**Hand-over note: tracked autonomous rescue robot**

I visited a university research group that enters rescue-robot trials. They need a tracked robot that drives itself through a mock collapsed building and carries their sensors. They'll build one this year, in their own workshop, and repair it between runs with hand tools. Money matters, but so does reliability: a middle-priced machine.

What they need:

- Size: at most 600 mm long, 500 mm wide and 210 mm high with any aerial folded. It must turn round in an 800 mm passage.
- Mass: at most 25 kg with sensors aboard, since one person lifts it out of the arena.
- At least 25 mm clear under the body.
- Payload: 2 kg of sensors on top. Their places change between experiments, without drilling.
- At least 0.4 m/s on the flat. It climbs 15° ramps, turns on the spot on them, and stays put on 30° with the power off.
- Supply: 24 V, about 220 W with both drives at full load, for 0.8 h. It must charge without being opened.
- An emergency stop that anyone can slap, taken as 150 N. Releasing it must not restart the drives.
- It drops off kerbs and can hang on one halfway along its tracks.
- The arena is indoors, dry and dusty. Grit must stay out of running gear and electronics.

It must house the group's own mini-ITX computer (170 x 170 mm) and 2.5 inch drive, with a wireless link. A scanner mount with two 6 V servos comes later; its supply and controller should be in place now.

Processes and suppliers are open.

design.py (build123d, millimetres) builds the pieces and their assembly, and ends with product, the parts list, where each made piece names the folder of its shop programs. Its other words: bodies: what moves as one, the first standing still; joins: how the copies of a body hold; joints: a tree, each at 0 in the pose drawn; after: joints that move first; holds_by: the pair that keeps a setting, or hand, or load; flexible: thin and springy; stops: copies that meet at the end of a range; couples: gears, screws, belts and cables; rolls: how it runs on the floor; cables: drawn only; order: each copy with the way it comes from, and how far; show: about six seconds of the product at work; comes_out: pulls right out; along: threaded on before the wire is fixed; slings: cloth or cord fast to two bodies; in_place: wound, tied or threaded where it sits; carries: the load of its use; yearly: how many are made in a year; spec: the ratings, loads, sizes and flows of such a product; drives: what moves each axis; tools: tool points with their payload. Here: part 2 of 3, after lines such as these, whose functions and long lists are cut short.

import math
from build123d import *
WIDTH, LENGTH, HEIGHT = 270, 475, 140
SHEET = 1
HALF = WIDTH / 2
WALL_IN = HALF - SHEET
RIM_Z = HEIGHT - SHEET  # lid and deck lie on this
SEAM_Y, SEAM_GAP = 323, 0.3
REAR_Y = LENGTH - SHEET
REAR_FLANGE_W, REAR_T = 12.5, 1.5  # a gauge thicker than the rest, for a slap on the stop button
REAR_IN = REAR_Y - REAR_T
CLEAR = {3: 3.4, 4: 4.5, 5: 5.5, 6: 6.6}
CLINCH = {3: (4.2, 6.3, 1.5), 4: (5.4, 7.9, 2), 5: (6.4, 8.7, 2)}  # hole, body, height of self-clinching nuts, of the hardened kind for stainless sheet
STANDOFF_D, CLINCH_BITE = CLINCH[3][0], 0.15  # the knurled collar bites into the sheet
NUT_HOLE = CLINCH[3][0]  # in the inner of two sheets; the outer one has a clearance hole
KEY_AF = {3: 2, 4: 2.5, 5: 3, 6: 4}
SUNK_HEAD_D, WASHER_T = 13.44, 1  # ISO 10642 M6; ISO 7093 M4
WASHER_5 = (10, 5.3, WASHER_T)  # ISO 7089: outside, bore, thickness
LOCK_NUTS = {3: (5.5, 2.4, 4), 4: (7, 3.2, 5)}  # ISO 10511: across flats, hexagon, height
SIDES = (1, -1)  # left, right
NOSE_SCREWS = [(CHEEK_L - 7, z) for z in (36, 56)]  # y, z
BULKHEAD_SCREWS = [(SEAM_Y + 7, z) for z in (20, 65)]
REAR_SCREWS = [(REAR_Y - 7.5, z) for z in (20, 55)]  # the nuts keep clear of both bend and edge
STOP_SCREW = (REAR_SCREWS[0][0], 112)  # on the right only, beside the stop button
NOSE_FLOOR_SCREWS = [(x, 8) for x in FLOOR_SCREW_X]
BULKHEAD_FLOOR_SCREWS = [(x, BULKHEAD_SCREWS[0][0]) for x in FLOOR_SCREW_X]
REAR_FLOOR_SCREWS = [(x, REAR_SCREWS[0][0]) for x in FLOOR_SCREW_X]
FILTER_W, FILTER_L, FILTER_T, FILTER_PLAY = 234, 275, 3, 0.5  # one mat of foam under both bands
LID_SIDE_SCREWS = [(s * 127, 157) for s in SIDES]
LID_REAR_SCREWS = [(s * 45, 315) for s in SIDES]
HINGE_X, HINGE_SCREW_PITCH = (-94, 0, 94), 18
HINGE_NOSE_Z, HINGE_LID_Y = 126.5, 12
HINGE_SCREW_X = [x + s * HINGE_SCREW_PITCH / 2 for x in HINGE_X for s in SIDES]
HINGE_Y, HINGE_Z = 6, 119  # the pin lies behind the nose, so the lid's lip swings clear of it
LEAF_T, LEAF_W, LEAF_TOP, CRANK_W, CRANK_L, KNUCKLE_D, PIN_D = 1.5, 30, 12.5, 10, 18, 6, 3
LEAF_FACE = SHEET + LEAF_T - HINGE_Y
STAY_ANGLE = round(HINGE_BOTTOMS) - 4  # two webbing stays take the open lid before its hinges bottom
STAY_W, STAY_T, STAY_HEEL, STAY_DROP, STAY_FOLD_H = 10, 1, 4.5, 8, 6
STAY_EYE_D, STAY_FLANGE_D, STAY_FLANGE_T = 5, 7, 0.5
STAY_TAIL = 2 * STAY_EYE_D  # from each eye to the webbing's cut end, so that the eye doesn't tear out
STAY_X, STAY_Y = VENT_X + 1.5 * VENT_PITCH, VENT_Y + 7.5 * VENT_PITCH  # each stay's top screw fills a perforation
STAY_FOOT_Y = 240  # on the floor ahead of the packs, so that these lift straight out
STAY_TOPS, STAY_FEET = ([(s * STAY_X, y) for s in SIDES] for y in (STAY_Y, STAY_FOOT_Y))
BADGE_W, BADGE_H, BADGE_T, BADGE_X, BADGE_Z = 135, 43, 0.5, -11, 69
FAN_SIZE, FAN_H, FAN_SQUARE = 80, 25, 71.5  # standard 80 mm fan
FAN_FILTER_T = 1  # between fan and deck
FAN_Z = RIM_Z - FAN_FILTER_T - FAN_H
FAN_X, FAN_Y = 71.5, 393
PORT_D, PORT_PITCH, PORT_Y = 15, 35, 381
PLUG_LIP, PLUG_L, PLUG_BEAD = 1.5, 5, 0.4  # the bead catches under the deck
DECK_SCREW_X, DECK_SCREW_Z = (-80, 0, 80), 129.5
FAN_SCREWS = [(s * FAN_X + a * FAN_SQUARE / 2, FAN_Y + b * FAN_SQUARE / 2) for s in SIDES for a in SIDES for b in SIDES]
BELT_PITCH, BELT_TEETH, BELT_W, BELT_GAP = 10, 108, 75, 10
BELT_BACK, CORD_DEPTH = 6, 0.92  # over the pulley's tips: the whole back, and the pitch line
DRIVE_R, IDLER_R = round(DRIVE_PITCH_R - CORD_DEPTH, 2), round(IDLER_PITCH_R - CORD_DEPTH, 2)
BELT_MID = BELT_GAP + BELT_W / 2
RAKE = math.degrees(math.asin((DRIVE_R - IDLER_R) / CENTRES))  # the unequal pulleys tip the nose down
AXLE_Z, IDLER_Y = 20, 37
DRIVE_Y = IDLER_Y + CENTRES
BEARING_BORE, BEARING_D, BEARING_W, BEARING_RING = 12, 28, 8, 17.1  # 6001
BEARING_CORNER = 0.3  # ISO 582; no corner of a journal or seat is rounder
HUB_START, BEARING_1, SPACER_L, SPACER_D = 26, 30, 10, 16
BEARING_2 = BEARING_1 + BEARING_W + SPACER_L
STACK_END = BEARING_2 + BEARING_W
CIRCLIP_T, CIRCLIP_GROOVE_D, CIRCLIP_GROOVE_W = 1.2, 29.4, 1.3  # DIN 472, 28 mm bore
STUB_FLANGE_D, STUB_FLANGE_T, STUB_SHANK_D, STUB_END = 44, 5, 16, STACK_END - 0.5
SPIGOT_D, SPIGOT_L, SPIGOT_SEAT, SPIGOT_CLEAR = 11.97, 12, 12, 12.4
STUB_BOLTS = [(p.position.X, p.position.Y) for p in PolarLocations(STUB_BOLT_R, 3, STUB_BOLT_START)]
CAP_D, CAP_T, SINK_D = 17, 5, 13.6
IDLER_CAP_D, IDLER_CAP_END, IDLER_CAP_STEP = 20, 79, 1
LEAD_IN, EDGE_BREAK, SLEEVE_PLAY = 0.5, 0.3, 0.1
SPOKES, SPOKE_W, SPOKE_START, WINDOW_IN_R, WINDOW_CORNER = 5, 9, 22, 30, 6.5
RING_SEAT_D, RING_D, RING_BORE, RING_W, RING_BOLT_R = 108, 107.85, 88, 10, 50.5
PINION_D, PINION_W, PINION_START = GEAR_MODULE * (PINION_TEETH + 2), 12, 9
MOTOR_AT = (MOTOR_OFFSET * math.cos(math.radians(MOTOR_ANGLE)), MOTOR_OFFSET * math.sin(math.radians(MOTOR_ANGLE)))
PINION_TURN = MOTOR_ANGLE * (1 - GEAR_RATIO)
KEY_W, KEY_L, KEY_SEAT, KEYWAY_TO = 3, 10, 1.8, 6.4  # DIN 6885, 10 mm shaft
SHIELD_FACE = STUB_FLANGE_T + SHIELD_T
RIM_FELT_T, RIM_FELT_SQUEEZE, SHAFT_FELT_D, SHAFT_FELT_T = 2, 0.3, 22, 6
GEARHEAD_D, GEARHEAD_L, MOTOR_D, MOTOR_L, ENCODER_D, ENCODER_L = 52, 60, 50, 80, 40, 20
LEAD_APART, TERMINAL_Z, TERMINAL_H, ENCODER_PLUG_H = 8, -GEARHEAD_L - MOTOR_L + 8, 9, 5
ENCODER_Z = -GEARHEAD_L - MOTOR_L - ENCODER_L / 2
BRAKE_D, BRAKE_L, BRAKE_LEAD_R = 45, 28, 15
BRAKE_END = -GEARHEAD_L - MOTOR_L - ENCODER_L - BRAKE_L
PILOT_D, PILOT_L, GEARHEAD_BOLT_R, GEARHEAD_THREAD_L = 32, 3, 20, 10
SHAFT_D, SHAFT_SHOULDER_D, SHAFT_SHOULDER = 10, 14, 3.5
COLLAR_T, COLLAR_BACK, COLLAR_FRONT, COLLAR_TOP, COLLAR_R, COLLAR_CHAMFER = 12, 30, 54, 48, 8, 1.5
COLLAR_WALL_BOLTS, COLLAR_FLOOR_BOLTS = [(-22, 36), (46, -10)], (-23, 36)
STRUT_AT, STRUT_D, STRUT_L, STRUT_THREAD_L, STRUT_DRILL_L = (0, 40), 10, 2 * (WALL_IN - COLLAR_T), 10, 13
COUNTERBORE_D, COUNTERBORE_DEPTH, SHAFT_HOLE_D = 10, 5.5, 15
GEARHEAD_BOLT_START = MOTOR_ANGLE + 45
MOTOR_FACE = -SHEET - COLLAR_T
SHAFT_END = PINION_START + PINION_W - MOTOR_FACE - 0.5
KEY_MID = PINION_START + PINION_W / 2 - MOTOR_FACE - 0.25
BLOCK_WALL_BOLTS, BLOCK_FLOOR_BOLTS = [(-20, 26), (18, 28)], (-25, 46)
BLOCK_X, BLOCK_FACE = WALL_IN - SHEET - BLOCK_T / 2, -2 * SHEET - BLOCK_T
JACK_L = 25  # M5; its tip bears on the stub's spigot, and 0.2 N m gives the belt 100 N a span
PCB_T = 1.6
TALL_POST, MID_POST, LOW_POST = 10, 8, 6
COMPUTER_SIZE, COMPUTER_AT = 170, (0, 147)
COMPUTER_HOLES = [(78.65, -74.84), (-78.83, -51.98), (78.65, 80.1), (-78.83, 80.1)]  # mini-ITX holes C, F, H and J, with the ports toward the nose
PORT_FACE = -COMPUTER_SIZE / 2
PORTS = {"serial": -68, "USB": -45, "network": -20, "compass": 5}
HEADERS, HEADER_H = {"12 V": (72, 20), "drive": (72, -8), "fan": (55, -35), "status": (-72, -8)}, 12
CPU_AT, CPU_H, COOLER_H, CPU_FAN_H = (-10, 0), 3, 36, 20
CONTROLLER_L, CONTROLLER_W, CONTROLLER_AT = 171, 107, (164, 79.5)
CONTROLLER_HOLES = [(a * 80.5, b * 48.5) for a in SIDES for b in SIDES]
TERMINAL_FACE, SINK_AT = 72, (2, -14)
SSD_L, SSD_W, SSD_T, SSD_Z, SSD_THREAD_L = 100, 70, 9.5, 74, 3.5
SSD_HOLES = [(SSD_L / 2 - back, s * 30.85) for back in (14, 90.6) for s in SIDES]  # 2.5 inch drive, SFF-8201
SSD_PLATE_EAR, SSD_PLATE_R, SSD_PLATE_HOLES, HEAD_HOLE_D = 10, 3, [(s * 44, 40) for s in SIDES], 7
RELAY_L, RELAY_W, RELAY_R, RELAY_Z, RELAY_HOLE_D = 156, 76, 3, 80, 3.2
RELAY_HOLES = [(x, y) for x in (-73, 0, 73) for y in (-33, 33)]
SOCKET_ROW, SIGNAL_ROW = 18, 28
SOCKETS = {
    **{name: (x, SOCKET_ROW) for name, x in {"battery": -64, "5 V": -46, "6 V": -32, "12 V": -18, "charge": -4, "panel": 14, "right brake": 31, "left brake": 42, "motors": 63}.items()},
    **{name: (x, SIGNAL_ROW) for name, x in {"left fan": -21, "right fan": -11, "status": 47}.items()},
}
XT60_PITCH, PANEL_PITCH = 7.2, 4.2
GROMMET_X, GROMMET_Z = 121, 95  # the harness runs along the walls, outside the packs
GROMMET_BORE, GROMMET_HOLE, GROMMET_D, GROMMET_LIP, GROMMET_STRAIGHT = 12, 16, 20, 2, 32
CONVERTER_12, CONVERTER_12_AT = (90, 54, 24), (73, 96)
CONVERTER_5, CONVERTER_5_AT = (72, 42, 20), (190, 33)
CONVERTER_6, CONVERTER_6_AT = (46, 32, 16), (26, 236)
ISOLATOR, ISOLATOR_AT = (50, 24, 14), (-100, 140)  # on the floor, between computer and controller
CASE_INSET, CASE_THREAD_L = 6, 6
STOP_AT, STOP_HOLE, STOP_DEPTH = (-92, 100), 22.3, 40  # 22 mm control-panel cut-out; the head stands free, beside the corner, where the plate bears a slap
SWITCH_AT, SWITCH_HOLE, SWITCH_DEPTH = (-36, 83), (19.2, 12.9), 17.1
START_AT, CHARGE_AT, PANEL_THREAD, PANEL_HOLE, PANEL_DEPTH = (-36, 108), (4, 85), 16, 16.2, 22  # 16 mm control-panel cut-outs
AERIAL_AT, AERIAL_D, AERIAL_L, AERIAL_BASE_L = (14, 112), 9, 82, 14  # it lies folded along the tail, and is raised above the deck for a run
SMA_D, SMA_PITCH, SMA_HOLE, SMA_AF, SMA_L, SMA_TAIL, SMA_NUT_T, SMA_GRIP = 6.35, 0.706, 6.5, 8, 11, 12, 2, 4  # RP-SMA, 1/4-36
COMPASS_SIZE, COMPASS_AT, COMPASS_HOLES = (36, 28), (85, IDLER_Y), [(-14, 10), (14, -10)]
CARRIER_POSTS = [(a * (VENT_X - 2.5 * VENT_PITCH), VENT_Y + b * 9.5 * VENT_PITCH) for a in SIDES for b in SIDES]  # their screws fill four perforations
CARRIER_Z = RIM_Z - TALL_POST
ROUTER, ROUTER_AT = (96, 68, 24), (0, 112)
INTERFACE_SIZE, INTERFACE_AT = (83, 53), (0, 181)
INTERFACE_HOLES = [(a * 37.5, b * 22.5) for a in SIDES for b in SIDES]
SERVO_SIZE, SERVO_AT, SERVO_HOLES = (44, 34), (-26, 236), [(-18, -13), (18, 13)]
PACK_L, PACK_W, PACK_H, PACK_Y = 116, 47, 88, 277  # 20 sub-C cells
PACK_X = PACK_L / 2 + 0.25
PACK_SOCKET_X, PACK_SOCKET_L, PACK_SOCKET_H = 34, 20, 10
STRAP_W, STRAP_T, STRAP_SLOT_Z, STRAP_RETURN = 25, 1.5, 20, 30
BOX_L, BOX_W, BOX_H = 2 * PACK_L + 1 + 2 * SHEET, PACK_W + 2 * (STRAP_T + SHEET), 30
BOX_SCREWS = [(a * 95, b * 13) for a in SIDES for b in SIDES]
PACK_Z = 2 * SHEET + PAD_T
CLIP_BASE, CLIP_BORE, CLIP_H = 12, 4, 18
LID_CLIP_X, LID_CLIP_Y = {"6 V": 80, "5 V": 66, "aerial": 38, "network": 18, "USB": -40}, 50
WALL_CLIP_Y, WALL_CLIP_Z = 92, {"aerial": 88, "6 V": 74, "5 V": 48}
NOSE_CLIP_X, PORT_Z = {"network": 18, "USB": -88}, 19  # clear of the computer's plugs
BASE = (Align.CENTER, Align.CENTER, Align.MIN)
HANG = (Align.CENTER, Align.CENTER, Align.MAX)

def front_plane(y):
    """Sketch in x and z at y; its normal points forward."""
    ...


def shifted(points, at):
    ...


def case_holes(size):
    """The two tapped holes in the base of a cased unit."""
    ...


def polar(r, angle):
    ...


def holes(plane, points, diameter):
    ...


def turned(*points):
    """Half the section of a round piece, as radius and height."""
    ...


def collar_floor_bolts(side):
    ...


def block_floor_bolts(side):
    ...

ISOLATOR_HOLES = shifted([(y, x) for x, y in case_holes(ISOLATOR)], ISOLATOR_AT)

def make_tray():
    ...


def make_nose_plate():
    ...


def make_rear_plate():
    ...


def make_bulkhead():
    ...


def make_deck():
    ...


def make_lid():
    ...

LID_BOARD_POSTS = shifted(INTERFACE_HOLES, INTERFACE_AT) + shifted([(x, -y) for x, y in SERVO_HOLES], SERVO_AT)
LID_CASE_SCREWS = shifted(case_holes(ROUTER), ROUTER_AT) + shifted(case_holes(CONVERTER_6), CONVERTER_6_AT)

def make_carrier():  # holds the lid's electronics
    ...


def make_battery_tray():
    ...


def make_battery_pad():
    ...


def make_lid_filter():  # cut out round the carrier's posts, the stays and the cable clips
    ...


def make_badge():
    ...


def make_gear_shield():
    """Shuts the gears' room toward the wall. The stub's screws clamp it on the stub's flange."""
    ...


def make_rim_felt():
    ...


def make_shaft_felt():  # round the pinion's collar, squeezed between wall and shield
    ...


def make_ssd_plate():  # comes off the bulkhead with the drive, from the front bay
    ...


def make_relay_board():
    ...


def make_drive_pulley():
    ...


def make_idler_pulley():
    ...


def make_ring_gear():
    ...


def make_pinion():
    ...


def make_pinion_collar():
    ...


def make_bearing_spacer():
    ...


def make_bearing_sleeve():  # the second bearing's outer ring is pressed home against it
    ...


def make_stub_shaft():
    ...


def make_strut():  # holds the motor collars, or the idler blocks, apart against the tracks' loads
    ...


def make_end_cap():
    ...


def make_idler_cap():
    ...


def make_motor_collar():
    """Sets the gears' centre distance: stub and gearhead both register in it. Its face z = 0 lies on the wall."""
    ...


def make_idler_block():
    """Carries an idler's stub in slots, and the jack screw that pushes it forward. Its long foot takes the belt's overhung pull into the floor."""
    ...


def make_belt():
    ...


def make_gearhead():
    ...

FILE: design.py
def make_motor():
    with BuildPart() as motor:
        with Locations((0, 0, -GEARHEAD_L)):
            Cylinder(MOTOR_D / 2, MOTOR_L, align=HANG)
        fillet(motor.edges().sort_by(Axis.Z)[0], 2)
        with Locations((0, MOTOR_D / 2, TERMINAL_Z)):
            Box(2 * LEAD_APART, 2 * TERMINAL_H, 8)  # terminal block
        with Locations((0, 0, ENCODER_Z)):
            Cylinder(ENCODER_D / 2, ENCODER_L)  # encoder
            with Locations((0, ENCODER_D / 2, 0)):
                Box(14, 2 * ENCODER_PLUG_H, 7)
    return motor.part


def make_motor_brake():
    with BuildPart() as brake:
        with Locations((0, 0, BRAKE_END)):
            Cylinder(BRAKE_D / 2, BRAKE_L, align=BASE)
        chamfer(brake.edges().filter_by(GeomType.CIRCLE), 1)
    return brake.part


def make_motor_shaft():
    with BuildPart() as shaft:
        with Locations((0, 0, SHAFT_SHOULDER)):
            Cylinder(SHAFT_SHOULDER_D / 2, 20 + SHAFT_SHOULDER, align=HANG)
        Cylinder(SHAFT_D / 2 - 0.01, SHAFT_END, align=BASE)
        chamfer(shaft.edges().sort_by(Axis.Z)[-1], EDGE_BREAK)
        with BuildSketch(Plane.YZ.offset(SHAFT_D / 2 - KEY_SEAT)):
            with Locations((0, KEY_MID)):
                SlotOverall(KEY_L, KEY_W, rotation=90)
        extrude(amount=KEY_W, mode=Mode.SUBTRACT)
        with Locations((0, 0, SHAFT_END)):
            Hole(4 / 2, 11)
    return shaft.part


def make_key():
    with BuildPart() as key:
        with BuildSketch(Plane.YZ):
            SlotOverall(KEY_L, KEY_W, rotation=90)
        extrude(amount=KEY_W)
    return key.part


def make_fixed_leaf():
    with BuildPart() as leaf:
        with BuildSketch(Plane.YZ):
            with Locations((LEAF_FACE - LEAF_T, -KNUCKLE_D / 2)):
                Rectangle(LEAF_T, LEAF_TOP + KNUCKLE_D / 2, align=Align.MIN)
                Rectangle(LEAF_T - LEAF_FACE, KNUCKLE_D / 2, align=Align.MIN)
            Circle(KNUCKLE_D / 2)
        extrude(amount=LEAF_W / 2, both=True)
        Box(CRANK_W + 0.2, -2 * LEAF_FACE, 2 * KNUCKLE_D, mode=Mode.SUBTRACT)
        Cylinder(PIN_D / 2, LEAF_W, rotation=(0, 90, 0))
        nuts = [(s * HINGE_SCREW_PITCH / 2, HINGE_NOSE_Z - HINGE_Z) for s in SIDES]
        extrude(holes(front_plane(LEAF_FACE), nuts, NUT_HOLE), LEAF_T, mode=Mode.SUBTRACT)
    return leaf.part


def make_cranked_leaf():
    with BuildPart() as leaf:
        top = RIM_Z - HINGE_Z
        with BuildSketch(Plane.YZ):
            with Locations((0, -LEAF_T / 2)):
                Rectangle(CRANK_L, LEAF_T, align=Align.MIN)
            with Locations((CRANK_L, -LEAF_T / 2)):
                Rectangle(LEAF_T, top, align=Align.MIN)
            Circle(KNUCKLE_D / 2)
            Circle(PIN_D / 2 + 0.03, mode=Mode.SUBTRACT)
        extrude(amount=CRANK_W / 2, both=True)
        with Locations((0, 0, top)):
            Box(LEAF_W, CRANK_L + LEAF_T, LEAF_T, align=(Align.CENTER, Align.MIN, Align.MAX))
        nuts = [(s * HINGE_SCREW_PITCH / 2, HINGE_LID_Y - HINGE_Y) for s in SIDES]
        extrude(holes(Plane.XY.offset(top), nuts, NUT_HOLE), -LEAF_T, mode=Mode.SUBTRACT)
    return leaf.part


def make_stay():
    """Up from the floor and folded once, as it is with the lid shut; as long as the way between its screws with the lid open."""
    under, floor, high, low, t = RIM_Z, SHEET, RIM_Z - STAY_DROP, RIM_Z - STAY_DROP - STAY_FOLD_H, STAY_T
    arm = Vector(STAY_Y - HINGE_Y, under - HINGE_Z).rotate(Axis.Z, STAY_ANGLE)
    length = (Vector(HINGE_Y, HINGE_Z) + arm - Vector(STAY_FOOT_Y, floor)).length
    fold, heel, toe = round((STAY_Y + STAY_FOOT_Y + under - floor - length) / 2), STAY_Y - STAY_HEEL, STAY_Y + STAY_TAIL
    riser, tail = STAY_FOOT_Y - STAY_HEEL, STAY_FOOT_Y + STAY_TAIL
    with BuildPart() as stay:
        with BuildSketch(Plane.YZ):
            Polygon(
                (toe, under), (heel - t, under), (heel - t, high), (fold, high), (fold, low - t), (riser - t, low - t), (riser - t, floor), (tail, floor),
                (tail, floor + t), (riser, floor + t), (riser, low), (fold + t, low), (fold + t, high - t), (heel, high - t), (heel, under - t), (toe, under - t), align=None,
            )
        extrude(amount=STAY_W / 2, both=True)
        extrude(holes(Plane.XY.offset(under), [(0, STAY_Y)], STAY_EYE_D), -STAY_T, mode=Mode.SUBTRACT)
        extrude(holes(Plane.XY.offset(floor), [(0, STAY_FOOT_Y)], STAY_EYE_D), STAY_T, mode=Mode.SUBTRACT)
    return stay.part


def make_stay_bush():  # lets the screw clamp metal to metal
    with BuildPart() as bush:
        Cylinder(STAY_FLANGE_D / 2, STAY_FLANGE_T, align=BASE)
        Cylinder(STAY_EYE_D / 2, STAY_T, align=HANG)
        Hole(CLEAR[3] / 2)
    return bush.part


# ---------------------------------------------------------------- bought: electrics
def circuit_board(size, fixings, parts):
    """A bought board with its chips and sockets, each as x, y, length, width, height."""
    with BuildPart() as board:
        with BuildSketch():
            RectangleRounded(*size, 2)
            with Locations(*fixings):
                Circle(CLEAR[3] / 2, mode=Mode.SUBTRACT)
        extrude(amount=PCB_T)
        for x, y, length, width, height in parts:
            with Locations((x, y, PCB_T)):
                Box(length, width, height, align=BASE)
    return board.part


def finned(length, width, height, fins):
    """A block whose upper half is cut into fins along x."""
    with BuildPart() as block:
        Box(length, width, height, align=BASE)
        with Locations((0, 0, height)), GridLocations(0, width / fins, 1, fins - 1):
            Box(length, width / fins / 2, height * 0.6, align=HANG, mode=Mode.SUBTRACT)
    return block.part


def cased_unit(size, ribs):
    """A unit in a case, with two M3 holes in its base."""
    length, width, height = size
    with BuildPart() as case:
        Box(*size, align=BASE)
        fillet(case.edges().filter_by(Axis.Z), 3)
        with Locations((0, 0, height)), GridLocations(6, 0, ribs, 1):
            Box(3, width - 10, 3, align=HANG, mode=Mode.SUBTRACT)
        with Locations(*case_holes(size)):
            Cylinder(3 / 2, CASE_THREAD_L + 1, align=BASE, mode=Mode.SUBTRACT)
    return case.part


def make_computer():
    ports = [(x, PORT_FACE + 11, 18, 22, h) for x, h in (*zip(PORTS.values(), (28, 16, 28, 14)), (30, 14), (55, 28))]
    chips = [(*CPU_AT, 38, 38, CPU_H), (-5, 56, 133, 6, 30), (-5, 66, 133, 6, 30), (48, 20, 24, 24, 8)]
    headers = [(x, y, 10, 14, HEADER_H) for x, y in HEADERS.values()]
    return circuit_board((COMPUTER_SIZE, COMPUTER_SIZE), COMPUTER_HOLES, ports + chips + headers)


def make_computer_cooler():
    return finned(FAN_SIZE, FAN_SIZE, COOLER_H, 16)


def make_motor_controller():
    parts = [(TERMINAL_FACE - 6, 19.5, 12, 27, 12), (TERMINAL_FACE - 6, 0, 12, 11, 9), (-66, 0, 14, 31, 13), (-25, 34, 14, 14, 2)]
    capacitors = [(x, 34, 14, 14, 20) for x in (5, 25)]
    return circuit_board((CONTROLLER_L, CONTROLLER_W), CONTROLLER_HOLES, parts + capacitors)


def make_controller_sink():
    return finned(110, 56, 16, 10)


def make_interface_board():
    parts = [(0, 20, 56, 9, 10), (0, -20, 56, 9, 10), (34, 0, 15, 12, 11), (-34, 0, 15, 14, 11), (0, 0, 12, 12, 2)]
    return circuit_board(INTERFACE_SIZE, INTERFACE_HOLES, parts)


def make_servo_controller():
    return circuit_board(SERVO_SIZE, SERVO_HOLES, [(0, -12, 22, 8, 9), (17, -1, 10, 11, 10), (-17, 3, 10, 9, 8), (0, 4, 8, 8, 2)])


def make_compass():
    return circuit_board(COMPASS_SIZE, COMPASS_HOLES, [(-12, -5, 12, 9, 8), (3, 2, 7, 7, 2)])


def make_router():
    return cased_unit(ROUTER, 10)


def make_converter_12():
    return cased_unit(CONVERTER_12, 13)


def make_converter_5():
    return cased_unit(CONVERTER_5, 10)


def make_converter_6():
    return cased_unit(CONVERTER_6, 5)


def make_isolator():
    return cased_unit(ISOLATOR, 3)


def make_ssd():
    with BuildPart() as ssd:
        Box(SSD_L, SSD_W, SSD_T, align=BASE)
        fillet(ssd.edges().filter_by(Axis.Z), 2)
        with Locations(*SSD_HOLES):
            Cylinder(3 / 2, SSD_THREAD_L + 1, align=BASE, mode=Mode.SUBTRACT)
    return ssd.part


def make_battery():
    with BuildPart() as pack:
        Box(PACK_L, PACK_W, PACK_H, align=BASE)
        fillet(pack.edges().filter_by(Axis.Z), 10)
        with Locations((PACK_SOCKET_X, -PACK_SOCKET_L / 2, PACK_H)):
            Box(14, PACK_SOCKET_L, PACK_SOCKET_H, align=BASE)  # XT60 socket
    return pack.part


def make_strap():
    """Passes over the pack, out through a slot on each side, and back up on itself."""
    with BuildPart() as strap:
        inner, top, wall, slot = PACK_W / 2, PACK_Z + PACK_H - SHEET, BOX_W / 2, STRAP_SLOT_Z + STRAP_T
        with BuildSketch(Plane.YZ):
            Polygon(
                (0, top), (inner, top), (inner, slot - STRAP_T), (wall + STRAP_T, slot - STRAP_T), (wall + STRAP_T, slot + STRAP_RETURN),
                (inner + STRAP_T, slot + STRAP_RETURN), (inner + STRAP_T, BOX_H + STRAP_T), (wall, BOX_H + STRAP_T), (wall, slot),
                (inner + STRAP_T, slot), (inner + STRAP_T, BOX_H), (inner + STRAP_T, top + STRAP_T), (0, top + STRAP_T), align=None,
            )
            mirror(about=Plane.YZ)
        extrude(amount=STRAP_W / 2, both=True)
    return strap.part


def make_fan(height=FAN_H):
    with BuildPart() as fan:
        with BuildSketch():
            RectangleRounded(FAN_SIZE, FAN_SIZE, 4)
            Circle(FAN_SIZE / 2 - 2, mode=Mode.SUBTRACT)
            with GridLocations(FAN_SQUARE, FAN_SQUARE, 2, 2):
                Circle(CLEAR[4] / 2, mode=Mode.SUBTRACT)
        extrude(amount=height)
        Cylinder(16, height - 2, align=BASE)
        with PolarLocations(27, 4, 45):
            Box(24, 4, 3, align=BASE)  # struts
        with Locations((0, 0, height / 2 + 1)), PolarLocations(25, 7):
            Box(21, 20, 1.2, rotation=(45, 0, 0))  # blades
    return fan.part


def make_fan_filter():  # its mesh is drawn solid
    with BuildPart() as screen:
        with BuildSketch():
            RectangleRounded(FAN_SIZE, FAN_SIZE, 4)
            with GridLocations(FAN_SQUARE, FAN_SQUARE, 2, 2):
                Circle(CLEAR[4] / 2, mode=Mode.SUBTRACT)
        extrude(amount=FAN_FILTER_T)
    return screen.part


def make_port_plug():
    with BuildPart() as plug:
        Cylinder(PORT_D / 2 + PLUG_LIP, PLUG_LIP, align=BASE)
        Cylinder(PORT_D / 2 - 0.1, PLUG_L, align=HANG)
        with Locations((0, 0, -SHEET)):
            Cone(PORT_D / 2 - 0.5, PORT_D / 2 + PLUG_BEAD, 2, align=HANG)
    return plug.part


def make_stop_button():
    with BuildPart() as button:
        section = turned((0, 0), (14, 0), (14, 8), (9, 8), (9, 16), (20, 16), (20, 22), (14, 27), (0, 29))
        revolve(section, Axis.Z)
        Cylinder(22 / 2, 12, align=HANG)
        with Locations((0, 0, -12)):
            Box(14, 14, STOP_DEPTH - 12, align=HANG)  # contact block
    return button.part


def make_panel_nut(d, across, height):
    with BuildPart() as nut:
        with BuildSketch():
            RegularPolygon(across / 2, 6, major_radius=False)
            Circle(d / 2, mode=Mode.SUBTRACT)
        extrude(amount=height)
    return nut.part


def panel_unit(*face):
    """A unit for a 16 mm cut-out; face: its section outside the panel, from the rim to the axis."""
    r = PANEL_THREAD / 2
    with BuildPart() as unit:
        revolve(turned((0, -PANEL_DEPTH), (r - 2, -PANEL_DEPTH), (r - 2, -12), (r, -12), (r, 0), (9.5, 0), *face), Axis.Z)
    return unit.part


def make_start_button():
    return panel_unit((9.5, 2), (8, 3), (6, 3), (6, 2.5), (0, 2.5))


def make_charge_socket():
    return panel_unit((9.5, 2), (7.5, 2), (7.5, 5), (6.5, 5), (6.5, -2), (0, -2))


def make_aerial_socket():
    """Its shoulder lies on the panel's inner face, z = 0."""
    with BuildPart() as jack:
        extrude(hex_socket(0, SMA_AF), -SMA_NUT_T)
        Cylinder(SMA_D / 2, SMA_L, align=BASE)
        Cylinder(2, SMA_TAIL, align=HANG)  # crimp barrel
    return jack.part


def make_aerial_base():
    with BuildPart() as base:
        Cylinder(AERIAL_D / 2, AERIAL_BASE_L, align=BASE)
        Cylinder(SMA_D / 2, SMA_GRIP, align=BASE, mode=Mode.SUBTRACT)
    return base.part


def make_aerial_whip():
    with BuildPart() as whip:
        with Locations(Plane((0, 0, AERIAL_BASE_L + AERIAL_D / 2), z_dir=(1, 0, 0))):
            Cone(AERIAL_D / 2, AERIAL_D / 2 - 1, AERIAL_L, align=BASE)
        fillet(whip.edges().filter_by(GeomType.CIRCLE).sort_by(Axis.X)[-1], 2)
        with Locations((0, 0, AERIAL_BASE_L)):
            Cylinder(AERIAL_D / 2 + 1, AERIAL_D + 1, align=BASE)  # swivel
    return whip.part


def make_switch():
    with BuildPart() as switch:
        Box(21, 15, 2, align=BASE)
        Box(19, 12.7, 11, align=HANG)
        Box(7.8, 4.8, SWITCH_DEPTH, align=HANG)
        with BuildSketch(Plane.XZ):
            Polygon((-8, 2), (8, 2), (8, 5), (-8, 3), align=None)
        extrude(amount=5, both=True)
    return switch.part


def make_grommet():
    with BuildPart() as grommet:
        for z, height, width in ((-GROMMET_LIP, GROMMET_LIP, GROMMET_D), (0, SHEET, GROMMET_HOLE), (SHEET, GROMMET_LIP, GROMMET_D)):
            with BuildSketch(Plane.XY.offset(z)):
                SlotCenterToCenter(GROMMET_STRAIGHT, width)
                SlotCenterToCenter(GROMMET_STRAIGHT, GROMMET_BORE, mode=Mode.SUBTRACT)
            extrude(amount=height)
    return grommet.part


def make_cable_clip():
    with BuildPart() as clip:
        with BuildSketch(Plane.XZ):
            Rectangle(2, CLIP_H, align=(Align.CENTER, Align.MIN))
            with Locations((0, CLIP_H)):
                Circle(CLIP_BORE / 2 + 1)
                Circle(CLIP_BORE / 2, mode=Mode.SUBTRACT)
                Rectangle(CLIP_BORE / 2, CLIP_BORE, align=(Align.CENTER, Align.MIN), mode=Mode.SUBTRACT)
        extrude(amount=2.5, both=True)
        Box(CLIP_BASE, CLIP_BASE, 1.5, align=BASE)
    return clip.part


# ---------------------------------------------------------------- bought: standard parts
def hex_socket(top, across):
    with BuildSketch(Plane.XY.offset(top)) as socket:
        RegularPolygon(across / 2, 6, major_radius=False)
    return socket.sketch


def shank(d, length):
    return [(0, -length), (0.38 * d, -length), (d / 2, 0.12 * d - length)]


def make_button_screw(d, length):  # ISO 7380
    head_r, head_h = 0.95 * d, 0.55 * d
    with BuildPart() as screw:
        with BuildSketch(Plane.XZ):
            with BuildLine():
                Polyline((0.4 * d, head_h), (0, head_h), *shank(d, length), (d / 2, 0), (head_r, 0), (head_r, 0.15 * head_h))
                RadiusArc((0.4 * d, head_h), (head_r, 0.15 * head_h), d)
            make_face()
        revolve(axis=Axis.Z)
        extrude(hex_socket(head_h, KEY_AF[d]), -0.6 * head_h, mode=Mode.SUBTRACT)
    return screw.part


def make_cap_screw(d, length):  # ISO 4762
    head_r, across = {5: (4.25, 4)}[d]
    with BuildPart() as screw:
        revolve(turned(*shank(d, length), (d / 2, 0), (head_r, 0), (head_r, 0.9 * d), (head_r - 0.1 * d, d), (0, d)), Axis.Z)
        extrude(hex_socket(d, across), -0.55 * d, mode=Mode.SUBTRACT)
    return screw.part


def make_hex_screw(d, length):  # ISO 4017
    across, height = {5: (8, 3.5)}[d]
    with BuildPart() as screw:
        revolve(turned(*shank(d, length), (d / 2, 0), (0, 0)), Axis.Z)
        extrude(hex_socket(0, across), height)
    return screw.part


def make_sunk_screw(d, length):  # ISO 10642
    with BuildPart() as screw:
        revolve(turned(*shank(d, length), (d / 2, (d - SUNK_HEAD_D) / 2), (SUNK_HEAD_D / 2, 0), (0, 0)), Axis.Z)
        extrude(hex_socket(0, KEY_AF[d]), -0.4 * d, mode=Mode.SUBTRACT)
    return screw.part


def make_clinch_nut(d):
    hole, body, height = CLINCH[d]
    with BuildPart() as nut:
        Cylinder(body / 2, height, align=BASE)
        Cylinder((hole + CLINCH_BITE) / 2, 0.9, align=HANG)
        Hole(d / 2)
    return nut.part


def ring(diameter, bore, height):
    with BuildPart() as part:
        Cylinder(diameter / 2, height, align=BASE)
        Hole(bore / 2)
    return part.part


def make_standoff(length):
    return ring(STANDOFF_D, 3, length)


def make_lock_nut(d):
    across, hexagon, height = LOCK_NUTS[d]
    with BuildPart() as nut:
        with BuildSketch():
            RegularPolygon(across / 2, 6, major_radius=False)
        extrude(amount=hexagon)
        Cylinder(across / 2 - 0.2, height, align=BASE)
        Hole(d / 2)
    return nut.part


def make_washer():  # ISO 7093 M4
    return ring(12, 4.3, WASHER_T)


def make_inner_ring():
    with BuildPart() as inner:
        Cylinder(BEARING_RING / 2, BEARING_W, align=BASE)
        Hole(BEARING_BORE / 2)
        fillet(inner.edges().filter_by(GeomType.CIRCLE).sort_by(SortBy.RADIUS)[:2], BEARING_CORNER)
    return inner.part


def make_outer_ring():
    with BuildPart() as outer:
        Cylinder(BEARING_D / 2, BEARING_W, align=BASE)
        Hole(BEARING_RING / 2 + 0.05)
        for z in (0, BEARING_W):  # the seals lie back from the faces
            with Locations((0, 0, z)):
                Cylinder(BEARING_D / 2 - 2, 0.6, mode=Mode.SUBTRACT)
    return outer.part


def make_circlip():  # DIN 472
    with BuildPart() as clip:
        with BuildSketch():
            Circle(CIRCLIP_GROOVE_D / 2)
            with Locations((0.5, 0)):
                Circle(CIRCLIP_GROOVE_D / 2 - 2.4, mode=Mode.SUBTRACT)
            with Locations((CIRCLIP_GROOVE_D / 2, 0)):
                Rectangle(10, 6, mode=Mode.SUBTRACT)
        extrude(amount=CIRCLIP_T)
    return clip.part


# ---------------------------------------------------------------- places
UP, DOWN, FORE, AFT, LEFT, RIGHT = (0, 0, 1), (0, 0, -1), (0, -1, 0), (0, 1, 0), (1, 0, 0), (-1, 0, 0)
TILT = Rot(RAKE, 0, 0)
STANCE = Pos(0, IDLER_Y, IDLER_R + BELT_BACK) * TILT * Pos(0, -IDLER_Y, -AXLE_Z)


def spot(*point):
    """A point of the body, as the robot stands."""
    return [round(v, 3) for v in (STANCE * Pos(*point)).position]


def way(direction):
    return [round(v, 6) for v in (TILT * Pos(Vector(direction).normalized())).position]


def facing(point, z_dir, x_dir=None):
    return STANCE * Plane(origin=point, z_dir=z_dir, x_dir=x_dir).location


def on_level(z, points, z_dir):
    return [facing((x, y, z), z_dir) for x, y in points]


def on_front(y, points, z_dir):
    return [facing((x, y, z), z_dir) for x, z in points]


def on_walls(points):
    return [facing((s * HALF, y, z), (s, 0, 0)) for s in SIDES for y, z in points]


def within(frames, z, points=((0, 0),), flip=False):
    """Places at the height z of each frame."""
    return [frame * Pos(x, y, z) * Rot(180 * flip, 0, 0) for frame in frames for x, y in points]


DRIVES = [facing((s * HALF, DRIVE_Y, AXLE_Z), (s, 0, 0), (0, s, 0)) for s in SIDES]
IDLERS = [facing((s * HALF, IDLER_Y, AXLE_Z), (s, 0, 0), (0, s, 0)) for s in SIDES]
AXLES = DRIVES + IDLERS
MOTORS = within(DRIVES, MOTOR_FACE, [MOTOR_AT])
SHAFTS = [motor * Rot(0, 0, PINION_TURN) for motor in MOTORS]
BEARINGS = [axle * Pos(0, 0, z) for axle in AXLES for z in (BEARING_1, BEARING_2)]
HINGES = [STANCE * Pos(x, HINGE_Y, HINGE_Z) for x in HINGE_X]
GEARHEAD_BOLTS = [polar(GEARHEAD_BOLT_R, GEARHEAD_BOLT_START + 90 * k) for k in range(4)]
RING_BOLTS = [polar(RING_BOLT_R, SPOKE_START + k * 360 / SPOKES) for k in range(SPOKES)]
DECK_SCREWS = [(x, DECK_SCREW_Z) for x in DECK_SCREW_X]
LID_SCREWS = LID_SIDE_SCREWS + LID_REAR_SCREWS
SINK_SEAT = (SINK_D - SUNK_HEAD_D) / 2
COMPUTER = facing((*COMPUTER_AT, MID_POST), UP, LEFT)
COMPASS = facing((*COMPASS_AT, MID_POST), UP, LEFT)
CONTROLLER = facing((TALL_POST - HALF, *CONTROLLER_AT), LEFT, AFT)
RELAY_Y = SEAM_Y - SHEET + MID_POST
RELAY = facing((0, RELAY_Y, RELAY_Z), AFT, RIGHT)
LID_BOARD_Z = CARRIER_Z + SHEET - LOW_POST
INTERFACE = facing((*INTERFACE_AT, LID_BOARD_Z), DOWN, LEFT)
SERVO = facing((*SERVO_AT, LID_BOARD_Z), DOWN, LEFT)
BOARD_FIXINGS = [(COMPUTER, COMPUTER_HOLES), (COMPASS, COMPASS_HOLES), (RELAY, RELAY_HOLES), (CONTROLLER, CONTROLLER_HOLES), (INTERFACE, INTERFACE_HOLES), (SERVO, SERVO_HOLES)]
BOARD_SCREWS = [place for board, points in BOARD_FIXINGS for place in within([board], PCB_T, points)]
CASE_SCREWS = [
    *on_front(REAR_Y, shifted(case_holes(CONVERTER_12), CONVERTER_12_AT), AFT),
    *[facing((HALF, y, z), LEFT) for y, z in shifted(case_holes(CONVERTER_5), CONVERTER_5_AT)],
    *on_level(CARRIER_Z + SHEET, LID_CASE_SCREWS, UP),
    *on_level(0, ISOLATOR_HOLES, DOWN),
]
BODY_SCREWS = on_level(0, shifted(BOX_SCREWS, (0, PACK_Y)) + BULKHEAD_FLOOR_SCREWS + NOSE_FLOOR_SCREWS, DOWN) + on_walls(BULKHEAD_SCREWS) + on_walls(NOSE_SCREWS)
TAIL_SCREWS = on_level(0, REAR_FLOOR_SCREWS, DOWN) + on_walls(REAR_SCREWS) + [facing((-HALF, *STOP_SCREW), RIGHT)]
HINGE_SCREWS = on_front(0, [(x, HINGE_NOSE_Z) for x in HINGE_SCREW_X], FORE) + on_level(HEIGHT, [(x, HINGE_LID_Y) for x in HINGE_SCREW_X], UP)
STOP, START, CHARGE, SWITCH = (facing((x, REAR_Y, z), AFT, LEFT) for x, z in (STOP_AT, START_AT, CHARGE_AT, SWITCH_AT))
AERIAL_SOCKET = facing((AERIAL_AT[0], REAR_IN, AERIAL_AT[1]), AFT, LEFT)
AERIAL = AERIAL_SOCKET * Pos(0, 0, SMA_L - SMA_GRIP)
COOLER = COMPUTER * Pos(*CPU_AT, PCB_T + CPU_H)
SSD_PLATE = facing((0, SEAM_Y - SHEET, SSD_Z), FORE, LEFT)
STAY_BUSHES = on_level(RIM_Z - STAY_T, STAY_TOPS, DOWN) + on_level(SHEET + STAY_T, STAY_FEET, UP)
CLIPS = [
    *[facing((x, LID_CLIP_Y, RIM_Z), DOWN, LEFT) for x in LID_CLIP_X.values()],
    *[facing((WALL_IN, WALL_CLIP_Y, z), RIGHT, UP) for z in WALL_CLIP_Z.values()],
    *[facing((x, SHEET, PORT_Z), AFT, UP) for x in NOSE_CLIP_X.values()],
]
M3_NUTS = [
    *on_front(SEAM_Y, shifted(SSD_PLATE_HOLES, (0, SSD_Z)), AFT),
    *within(BODY_SCREWS, -2 * SHEET, flip=True),
    *within(TAIL_SCREWS, -SHEET - REAR_T, flip=True),
    *within(HINGE_SCREWS, -SHEET - LEAF_T, flip=True),
]
M4_NUTS = on_front(REAR_IN, DECK_SCREWS, FORE) + on_front(SEAM_Y + SHEET, DECK_SCREWS, AFT)
MID_POSTS = [place for board, points in BOARD_FIXINGS[:3] for place in within([board], -MID_POST, points)]
TALL_POSTS = within([CONTROLLER], -TALL_POST, CONTROLLER_HOLES) + on_level(CARRIER_Z, CARRIER_POSTS, UP)


def copies(places, piece):
    return [place * piece for place in places]


if __name__ == "__main__":
    assembly = Compound(children=[
        STANCE * make_tray(),  # Tray-1
        STANCE * make_nose_plate(),  # Nose plate-1
        STANCE * make_rear_plate(),  # Rear plate-1
        STANCE * make_bulkhead(),  # Bulkhead-1
        STANCE * make_deck(),  # Deck-1
        STANCE * make_lid(),  # Lid-1
        facing((BADGE_X, 0, BADGE_Z), FORE, LEFT) * make_badge(),  # Badge-1
        *copies(BODY_SCREWS, make_button_screw(3, 4)),  # Body screw
        *copies(TAIL_SCREWS, make_button_screw(3, 6)),  # Rear screw

        *copies([facing((s * BLOCK_X, IDLER_Y, AXLE_Z), LEFT, AFT) for s in SIDES], make_idler_block()),  # Idler block
        *copies(on_walls(shifted(BLOCK_WALL_BOLTS, (IDLER_Y, AXLE_Z))), make_button_screw(5, 12)),  # Block wall screw
        *copies(on_level(0, block_floor_bolts(1) + block_floor_bolts(-1), DOWN), make_button_screw(4, 8)),  # Block floor screw
        *copies(on_front(IDLER_Y + SPIGOT_D / 2 + JACK_L, [(s * BLOCK_X, AXLE_Z) for s in SIDES], AFT), make_cap_screw(5, JACK_L)),  # Jack screw
        *copies(HINGES, make_fixed_leaf()),  # Hinge leaf
        *copies(HINGES, make_cranked_leaf()),  # Hinge crank
        *copies(HINGE_SCREWS, make_button_screw(3, 6)),  # Hinge screw
        *copies(on_level(RIM_Z - SHEET, LID_SCREWS, DOWN), make_clinch_nut(5)),  # Clinch nut M5
        *copies(M4_NUTS, make_clinch_nut(4)),  # Clinch nut M4
        *copies(on_level(HEIGHT, LID_SCREWS, UP), make_button_screw(5, 6)),  # Lid screw
        *copies(M3_NUTS, make_clinch_nut(3)),  # Clinch nut M3
        *copies([STANCE * Pos(s * STAY_X, 0, 0) for s in SIDES], make_stay()),  # Lid stay
        *copies(STAY_BUSHES, make_stay_bush()),  # Stay bush
        *copies(on_level(HEIGHT, STAY_TOPS, UP), make_button_screw(3, 8)),  # Stay top screw
        *copies(within(STAY_BUSHES, STAY_FLANGE_T), make_lock_nut(3)),  # Stay nut
        *copies(on_level(0, STAY_FEET, DOWN), make_button_screw(3, 8)),  # Stay foot screw
        *copies(on_front(LENGTH, DECK_SCREWS, AFT) + on_front(SEAM_Y - SHEET, DECK_SCREWS, FORE), make_button_screw(4, 6)),  # Deck screw
        *copies(within(DRIVES, -SHEET), make_motor_collar()),  # Motor collar
        *copies(MOTORS, make_gearhead()),  # Gearhead
        *copies(MOTORS, make_motor()),  # Motor
        *copies(MOTORS, make_motor_brake()),  # Motor brake
        *copies(SHAFTS, make_motor_shaft()),  # Motor shaft
        *copies(within(MOTORS, COLLAR_T - COUNTERBORE_DEPTH, GEARHEAD_BOLTS), make_cap_screw(5, 14)),  # Gearhead screw
        *copies(within(DRIVES, 0, COLLAR_WALL_BOLTS), make_button_screw(5, 10)),  # Collar wall screw
        *copies(on_level(0, collar_floor_bolts(1) + collar_floor_bolts(-1), DOWN), make_button_screw(4, 8)),  # Collar floor screw
        *copies(within(SHAFTS, SHAFT_SHOULDER), make_pinion_collar()),  # Pinion collar
        *copies(within(SHAFTS, KEY_MID, [(SHAFT_D / 2 - KEY_SEAT, 0)]), make_key()),  # Key
        *copies(within(SHAFTS, PINION_START - MOTOR_FACE), make_pinion()),  # Pinion
        *copies(within(SHAFTS, PINION_START + PINION_W - MOTOR_FACE), make_washer()),  # Pinion washer
        *copies(within(SHAFTS, PINION_START + PINION_W + WASHER_T - MOTOR_FACE), make_button_screw(4, 10)),  # Pinion screw
        *copies([facing((0, y, AXLE_Z + STRUT_AT[1]), LEFT, AFT) for y in (DRIVE_Y, IDLER_Y)], make_strut()),  # Strut
        *copies(within(AXLES, 0, [STRUT_AT]), make_button_screw(5, 20)),  # Strut screw
        *copies(DRIVES + [idler * Rot(0, 0, 180) for idler in IDLERS], make_stub_shaft()),  # Stub shaft
        *copies(within(DRIVES, STUB_FLANGE_T), make_gear_shield()),  # Gear shield
        *copies(within(DRIVES, SHIELD_FACE), make_rim_felt()),  # Rim felt
        *copies(within(DRIVES, (STUB_FLANGE_T - SHAFT_FELT_T) / 2, [MOTOR_AT]), make_shaft_felt()),  # Shaft felt
        *copies(within(DRIVES, SHIELD_FACE, STUB_BOLTS), make_cap_screw(5, 16)),  # Stub screw
        *copies(within(IDLERS, BLOCK_FACE, STUB_BOLTS, flip=True), ring(*WASHER_5)),  # Tension washer
        *copies(within(IDLERS, BLOCK_FACE - WASHER_T, STUB_BOLTS, flip=True), make_hex_screw(5, 20)),  # Tension screw
        *copies(DRIVES, make_drive_pulley()),  # Drive pulley
        *copies(within(DRIVES, BELT_GAP), make_ring_gear()),  # Ring gear
        *copies(within(DRIVES, BELT_GAP, RING_BOLTS, flip=True), make_button_screw(3, 16)),  # Ring screw
        *copies(IDLERS, make_idler_pulley()),  # Idler pulley
        *copies(BEARINGS, make_inner_ring()),  # Bearing inner ring
        *copies(BEARINGS, make_outer_ring()),  # Bearing outer ring
        *copies(within(AXLES, BEARING_1 + BEARING_W), make_bearing_spacer()),  # Bearing spacer
        *copies(within(AXLES, BEARING_1 + BEARING_W), make_bearing_sleeve()),  # Bearing sleeve
        *copies(within(AXLES, BEARING_1 - CIRCLIP_T), make_circlip()),  # Circlip
        *copies(within(DRIVES, STACK_END), make_end_cap()),  # End cap
        *copies(within(DRIVES, STACK_END + CAP_T - SINK_SEAT), make_sunk_screw(6, 16)),  # End cap screw
        *copies(within(IDLERS, STACK_END), make_idler_cap()),  # Idler cap
        *copies(within(IDLERS, IDLER_CAP_END - SINK_SEAT), make_sunk_screw(6, 35)),  # Idler cap screw
        *copies([facing((s * (HALF + BELT_MID), DRIVE_Y, AXLE_Z), LEFT, AFT) for s in SIDES], make_belt()),  # Belt
        STANCE * Pos(0, 0, RIM_Z - FILTER_T) * make_lid_filter(),  # Lid filter-1
        *copies(on_level(HEIGHT, [(0, PORT_Y + k * PORT_PITCH) for k in (-1, 0, 1)], UP), make_port_plug()),  # Port plug
        *copies([STANCE * Pos(s * FAN_X, FAN_Y, RIM_Z - FAN_FILTER_T) for s in SIDES], make_fan_filter()),  # Fan filter
        *copies([STANCE * Pos(s * FAN_X, FAN_Y, FAN_Z) for s in SIDES], make_fan()),  # Fan
        *copies(on_level(HEIGHT, FAN_SCREWS, UP), make_button_screw(4, 35)),  # Fan screw
        *copies(on_level(FAN_Z, FAN_SCREWS, DOWN), make_lock_nut(4)),  # Fan nut
        STANCE * Pos(0, PACK_Y, SHEET) * make_battery_tray(),  # Battery tray-1
        STANCE * Pos(0, PACK_Y, 2 * SHEET) * make_battery_pad(),  # Battery pad-1
        *copies([STANCE * Pos(s * PACK_X, PACK_Y, PACK_Z) for s in SIDES], make_battery()),  # Battery
        *copies([STANCE * Pos(s * PACK_X, PACK_Y, SHEET) for s in SIDES], make_strap()),  # Strap
        RELAY * make_relay_board(),  # Relay board-1
        *copies([facing((s * GROMMET_X, SEAM_Y - SHEET, GROMMET_Z), AFT, UP) for s in SIDES], make_grommet()),  # Grommet
        SSD_PLATE * make_ssd_plate(),  # Drive plate-1
        SSD_PLATE * Pos(0, 0, SHEET) * make_ssd(),  # Solid-state drive-1
        *copies(within([SSD_PLATE], 0, SSD_HOLES, flip=True) + within([SSD_PLATE], SHEET, SSD_PLATE_HOLES), make_button_screw(3, 4)),  # Drive screw
        COMPUTER * make_computer(),  # Computer-1
        COOLER * Rot(0, 0, 90) * make_computer_cooler(),  # Computer cooler-1
        COOLER * Pos(0, 0, COOLER_H) * make_fan(CPU_FAN_H),  # Computer fan-1
        COMPASS * make_compass(),  # Compass-1
        CONTROLLER * make_motor_controller(),  # Motor controller-1
        CONTROLLER * Pos(*SINK_AT, PCB_T) * make_controller_sink(),  # Controller heat sink-1
        facing((*ISOLATOR_AT, SHEET), UP, AFT) * make_isolator(),  # Serial isolator-1
        facing((WALL_IN, *CONVERTER_5_AT), RIGHT, AFT) * make_converter_5(),  # Converter 5 V-1
        facing((CONVERTER_12_AT[0], REAR_IN, CONVERTER_12_AT[1]), FORE, LEFT) * make_converter_12(),  # Converter 12 V-1
        STOP * make_stop_button(),  # Stop button-1
        *copies(within([STOP], -REAR_T, flip=True), make_panel_nut(22, 27, 5)),  # Stop button nut
        START * make_start_button(),  # Start button-1
        CHARGE * make_charge_socket(),  # Charge socket-1
        *copies(within([START, CHARGE], -REAR_T, flip=True), make_panel_nut(PANEL_THREAD, 19, 3)),  # Panel nut
        SWITCH * make_switch(),  # Main switch-1
        AERIAL_SOCKET * make_aerial_socket(),  # Aerial socket-1
        AERIAL_SOCKET * Pos(0, 0, REAR_T) * make_panel_nut(SMA_D, SMA_AF, SMA_NUT_T),  # Aerial nut-1
        AERIAL * make_aerial_base(),  # Aerial base-1
        AERIAL * make_aerial_whip(),  # Aerial whip-1
        STANCE * Pos(0, 0, CARRIER_Z) * make_carrier(),  # Carrier-1
        *copies(on_level(HEIGHT, CARRIER_POSTS, UP), make_button_screw(3, 6)),  # Carrier screw
        facing((*ROUTER_AT, CARRIER_Z), DOWN, LEFT) * make_router(),  # Router-1
        facing((*CONVERTER_6_AT, CARRIER_Z), DOWN, LEFT) * make_converter_6(),  # Converter 6 V-1
        INTERFACE * make_interface_board(),  # Interface board-1
        SERVO * make_servo_controller(),  # Servo controller-1
        *copies(MID_POSTS, make_standoff(MID_POST)),  # Standoff 8
        *copies(TALL_POSTS, make_standoff(TALL_POST)),  # Standoff 10
        *copies(on_level(CARRIER_Z + SHEET, LID_BOARD_POSTS, DOWN), make_standoff(LOW_POST)),  # Standoff 6
        *copies(BOARD_SCREWS, make_button_screw(3, 6)),  # Board screw
        *copies(CASE_SCREWS, make_button_screw(3, 6)),  # Case screw
        *copies(CLIPS, make_cable_clip()),  # Cable clip
    ])


# ---------------------------------------------------------------- harness
def route(d, points, body="chassis"):
    """Points and directions along straight runs, their corners rounded to 3.5 diameters."""
    points = [Vector(p) for p in points]
    runs = [(b - a).normalized() for a, b in zip(points, points[1:])]
    through = [(points[0], runs[0])]
    for corner, before, after in zip(points[1:-1], runs, runs[1:]):
        reach = 3.5 * d * math.tan(math.radians(before.get_angle(after)) / 2)
        through += [(corner - before * reach, before), (corner + after * reach, after)]
    through.append((points[-1], runs[-1]))
    return [[body, spot(*p), way(v)] for p, v in through]


def cable(d, colour, *points, lid=None):
    through = (route(d, points) if points else []) + (route(d, lid, "lid") if lid else [])
    return {"d": d, "finish": f"{colour} plastic", "through": through}


def socket(name, aside=0):
    """Where a lead leaves the relay board."""
    x, y = SOCKETS[name]
    return (aside - x, RELAY_Y + PCB_T, RELAY_Z + y)


def to_grommet(start, turn_y, side, level):
    """From a socket rearward, and across to a wall, where the lead turns forward at a level of its own."""
    return [start, (start[0], turn_y, start[2]), (side * LANE_X, turn_y, level)]


def to_controller(level):
    return (-LANE_X, CONTROLLER_AT[0] + TERMINAL_FACE, level)


def motor_point(side, along, over, aside=0):
    return (side * (HALF + MOTOR_FACE + along), DRIVE_Y + side * MOTOR_AT[0] + aside, AXLE_Z + MOTOR_AT[1] + over)


def motor_lead(colour, side, pole, level):
    x, y, z = motor_point(side, TERMINAL_Z - side * 4, MOTOR_D / 2 + TERMINAL_H - 3, pole * LEAD_APART / 2)
    return cable(3, colour, (x, y, z), (-70, y, z), (-102, y, level), (-LANE_X, y, level), to_controller(level))


def encoder_lead(side, level):
    x, y, z = motor_point(side, ENCODER_Z, ENCODER_D / 2 + ENCODER_PLUG_H)
    return cable(4, "grey", (x, y, z), (x, y, level), (-LANE_X, y, level), to_controller(level))


def brake_lead(side, name, *between):
    x, y, z = motor_point(side, BRAKE_END, BRAKE_LEAD_R)
    return cable(3, "brown", (x, y, z), (x - side * 16, y, z), *between, socket(name))


def header(name):
    return (COMPUTER_AT[0] + HEADERS[name][0], COMPUTER_AT[1] + HEADERS[name][1], MID_POST + PCB_T + HEADER_H)


def down_to(name, from_x, level):
    """Inward from a wall, under the taut lid stay, and down to a header of the computer."""
    x, y, z = header(name)
    return [(from_x, y, level), (x, y, level), (x, y, z)]


def port(name, z=PORT_Z):
    return (COMPUTER_AT[0] + PORTS[name], COMPUTER_AT[1] + PORT_FACE, z)


def to_tail(at, depth, bend_y):
    return [(at[0], bend_y, at[1]), (at[0], REAR_Y - depth, at[1])]


def wall_bight(name, rise_y):
    """Through its clip on the left wall, on to the nose and up."""
    x, z = WALL_IN - CLIP_H, WALL_CLIP_Z[name]
    return [(x, WALL_CLIP_Y + 14, z), (x, rise_y, z), (x, rise_y, z + 16)]


def nose_bight(name, rise_x):
    """From the computer's port forward, along the nose through its clip, and up."""
    y = SHEET + CLIP_H
    return [port(name), (port(name)[0], y, PORT_Z), (rise_x, y, PORT_Z), (rise_x, y, 75)]


def lid_clip(name):
    return (LID_CLIP_X[name], LID_CLIP_Y - 3, LID_RUN_Z)


def fan_lead(side, name):
    """Lies in a bight between the fans, so that the deck lifts far enough for a hand to reach the plug."""
    (x, y, z), lane, level = socket(name), side * FAN_BIGHT_X, RIM_Z - FAN_H / 2
    return cable(2.5, "black", (x, y, z), (x, FAN_BIGHT_Y, z), (lane, FAN_BIGHT_Y, level), (lane, FAN_LEAD_Y, level), (side * (FAN_X - FAN_SIZE / 2), FAN_LEAD_Y, level))


LANE_X = GROMMET_X - 0.5
PACK_PIN_Z = PACK_Z + PACK_H + PACK_SOCKET_H / 2
PACK_PINS = {(s, p): (s * PACK_X + PACK_SOCKET_X + p * XT60_PITCH / 2, PACK_Y, PACK_PIN_Z) for s in SIDES for p in SIDES}
ROUTER_FACE, LID_RUN_Z = ROUTER_AT[1] - ROUTER[1] / 2, RIM_Z - CLIP_H
LID_LEAD_Z = LID_BOARD_Z - PCB_T - 5
CONVERTER_5_X, CONVERTER_5_TOP = WALL_IN - CONVERTER_5[2] / 2, CONVERTER_5_AT[1] + CONVERTER_5[1] / 2
CONVERTER_12_FACE = REAR_IN - CONVERTER_12[2]
INTERFACE_SIDE, ROW_Z = 41.5, RELAY_Z + SOCKET_ROW
ISOLATOR_X, ISOLATOR_FACE, ISOLATOR_MID = ISOLATOR_AT[0], ISOLATOR_AT[1] - ISOLATOR[0] / 2, SHEET + ISOLATOR[2] / 2
FAN_LEAD_Y, FAN_BIGHT_X, FAN_BIGHT_Y = 366, 21, 436

# Rails and what they feed:
#   24 V, two 12 V 8 Ah NiMH packs in series, each with its own fuse -> relay board, 20 A fuse. The tail's charge socket feeds them at 2 A, through a 3 A fuse.
#   24 V control, 3 A fuse -> main switch (pulls in K1) -> stop button -> start button and K4, which holds itself. After a stop, only the start button brings the drives back.
#   24 V motors, K2 and K3 in series, 15 A fuse -> controller (2 x 60 A, limited to 6.6 A a channel) -> each motor by a pair of 1.5 mm2 leads; each encoder -> its counter input.
#     K4 first charges the controller's capacitors through 10 ohms (2.4 A at most); a second later K2 and K3 close, and the brakes lift.
#   24 V brakes, 2 x 0.25 A, behind the stop button: springs apply them at a stop, at switch-off, and when the main fuse, the control fuse or the battery fails.
#   Status, two optocouplers -> the computer's digital inputs: K4's state, and the link between K2 and K3, which shows a stuck contact.
#   24 V logic, K1 -> 12 V converter (5 A fuse), 5 V converter (2 A), 6 V converter and fans (2 A).
#   12 V 8 A -> computer, which feeds its fan, the drive (SATA), the compass (USB) and, through the interface board's hub, the servo controller's logic, and talks to the controller.
#     That RS-232 link runs through the serial isolator, which keeps the motors' return out of the computer.
#   5 V 5 A -> router, whose coax goes to the aerial on the tail, and interface board.   6 V 3 A -> servo controller, whose outputs wait for the gimbal.
CABLES = [
    # The packs' own leads unplug, and lie behind them
    cable(3.5, "red", *to_grommet(socket("battery", -XT60_PITCH / 2), 367, 1, 106), (LANE_X, 313, 106), (PACK_PINS[1, 1][0], 298, PACK_PIN_Z + 4), PACK_PINS[1, 1]),
    cable(3.5, "black", *to_grommet(socket("battery", XT60_PITCH / 2), 362, 1, 100), (LANE_X, 309, 100), (PACK_PINS[-1, -1][0], 309, PACK_PIN_Z), PACK_PINS[-1, -1]),
    cable(3.5, "blue", PACK_PINS[1, -1], (PACK_PINS[1, -1][0], 304.5, PACK_PIN_Z), (PACK_PINS[-1, 1][0], 304.5, PACK_PIN_Z), PACK_PINS[-1, 1]),
    cable(3.5, "red", *to_grommet(socket("motors", -XT60_PITCH / 2), 363, -1, 103.5), to_controller(103.5)),
    cable(3.5, "black", *to_grommet(socket("motors", XT60_PITCH / 2), 368, -1, 108), to_controller(108)),
    motor_lead("red", -1, -1, 99),
    motor_lead("black", -1, 1, 95),
    motor_lead("red", 1, -1, 91),
    motor_lead("black", 1, 1, 87),
    encoder_lead(-1, 83),
    encoder_lead(1, 78.5),
    brake_lead(1, "left brake", (-82, 412, 76), (-42, 398, 89), (-42, 368, 89), (-42, 352, ROW_Z)),
    brake_lead(-1, "right brake", (82, 364, 72), (-31, 364, 72), (-31, 364, ROW_Z)),
    cable(4, "black", socket("12 V"), (18, 395, ROW_Z), (40, 425, ROW_Z), (40, CONVERTER_12_FACE, ROW_Z)),
    cable(4, "yellow", (111, CONVERTER_12_FACE, 82), (111, 425, 82), (LANE_X, 400, 82), *down_to("12 V", LANE_X, 82)),
    cable(3.5, "black", *to_grommet(socket("5 V"), 373, 1, 77), (LANE_X, 240, 77), (CONVERTER_5_X, 214, 76), (CONVERTER_5_X, 214, CONVERTER_5_TOP)),
    # Leads to the lid hang in a bight between two clips, which pays out as it opens
    cable(3.5, "black", *to_grommet(socket("6 V"), 379, 1, 87), (LANE_X, 150, 87), *wall_bight("6 V", 16),
          lid=[lid_clip("6 V"), (LID_CLIP_X["6 V"], CONVERTER_6_AT[1], LID_RUN_Z), (CONVERTER_6_AT[0] + CONVERTER_6[0] / 2, CONVERTER_6_AT[1], LID_RUN_Z)]),
    cable(3, "orange", (CONVERTER_5_X, 172, CONVERTER_5_TOP), (CONVERTER_5_X, 172, 70), (WALL_IN - CLIP_H, 140, 62), *wall_bight("5 V", 8),
          lid=[lid_clip("5 V"), (LID_CLIP_X["5 V"], ROUTER_AT[1] - 15, LID_RUN_Z), (ROUTER[0] / 2, ROUTER_AT[1] - 15, LID_RUN_Z)]),
    cable(2.5, "tan", (AERIAL_AT[0], REAR_IN - SMA_TAIL, AERIAL_AT[1]), (AERIAL_AT[0], 442, AERIAL_AT[1]), (AERIAL_AT[0], 420, 92), (LANE_X, 420, 92), (LANE_X, 150, 92), *wall_bight("aerial", 30),
          lid=[lid_clip("aerial"), (LID_CLIP_X["aerial"], ROUTER_FACE, LID_RUN_Z)]),
    cable(3, "orange", lid=[(ROUTER[0] / 2, ROUTER_AT[1] + 15, LID_LEAD_Z), (68, ROUTER_AT[1] + 15, LID_LEAD_Z), (68, INTERFACE_AT[1], LID_LEAD_Z), (INTERFACE_SIDE, INTERFACE_AT[1], LID_LEAD_Z)]),
    cable(3, "red", lid=[(CONVERTER_6_AT[0] - CONVERTER_6[0] / 2, SERVO_AT[1], LID_LEAD_Z), (SERVO_AT[0] + SERVO_SIZE[0] / 2, SERVO_AT[1], LID_LEAD_Z)]),
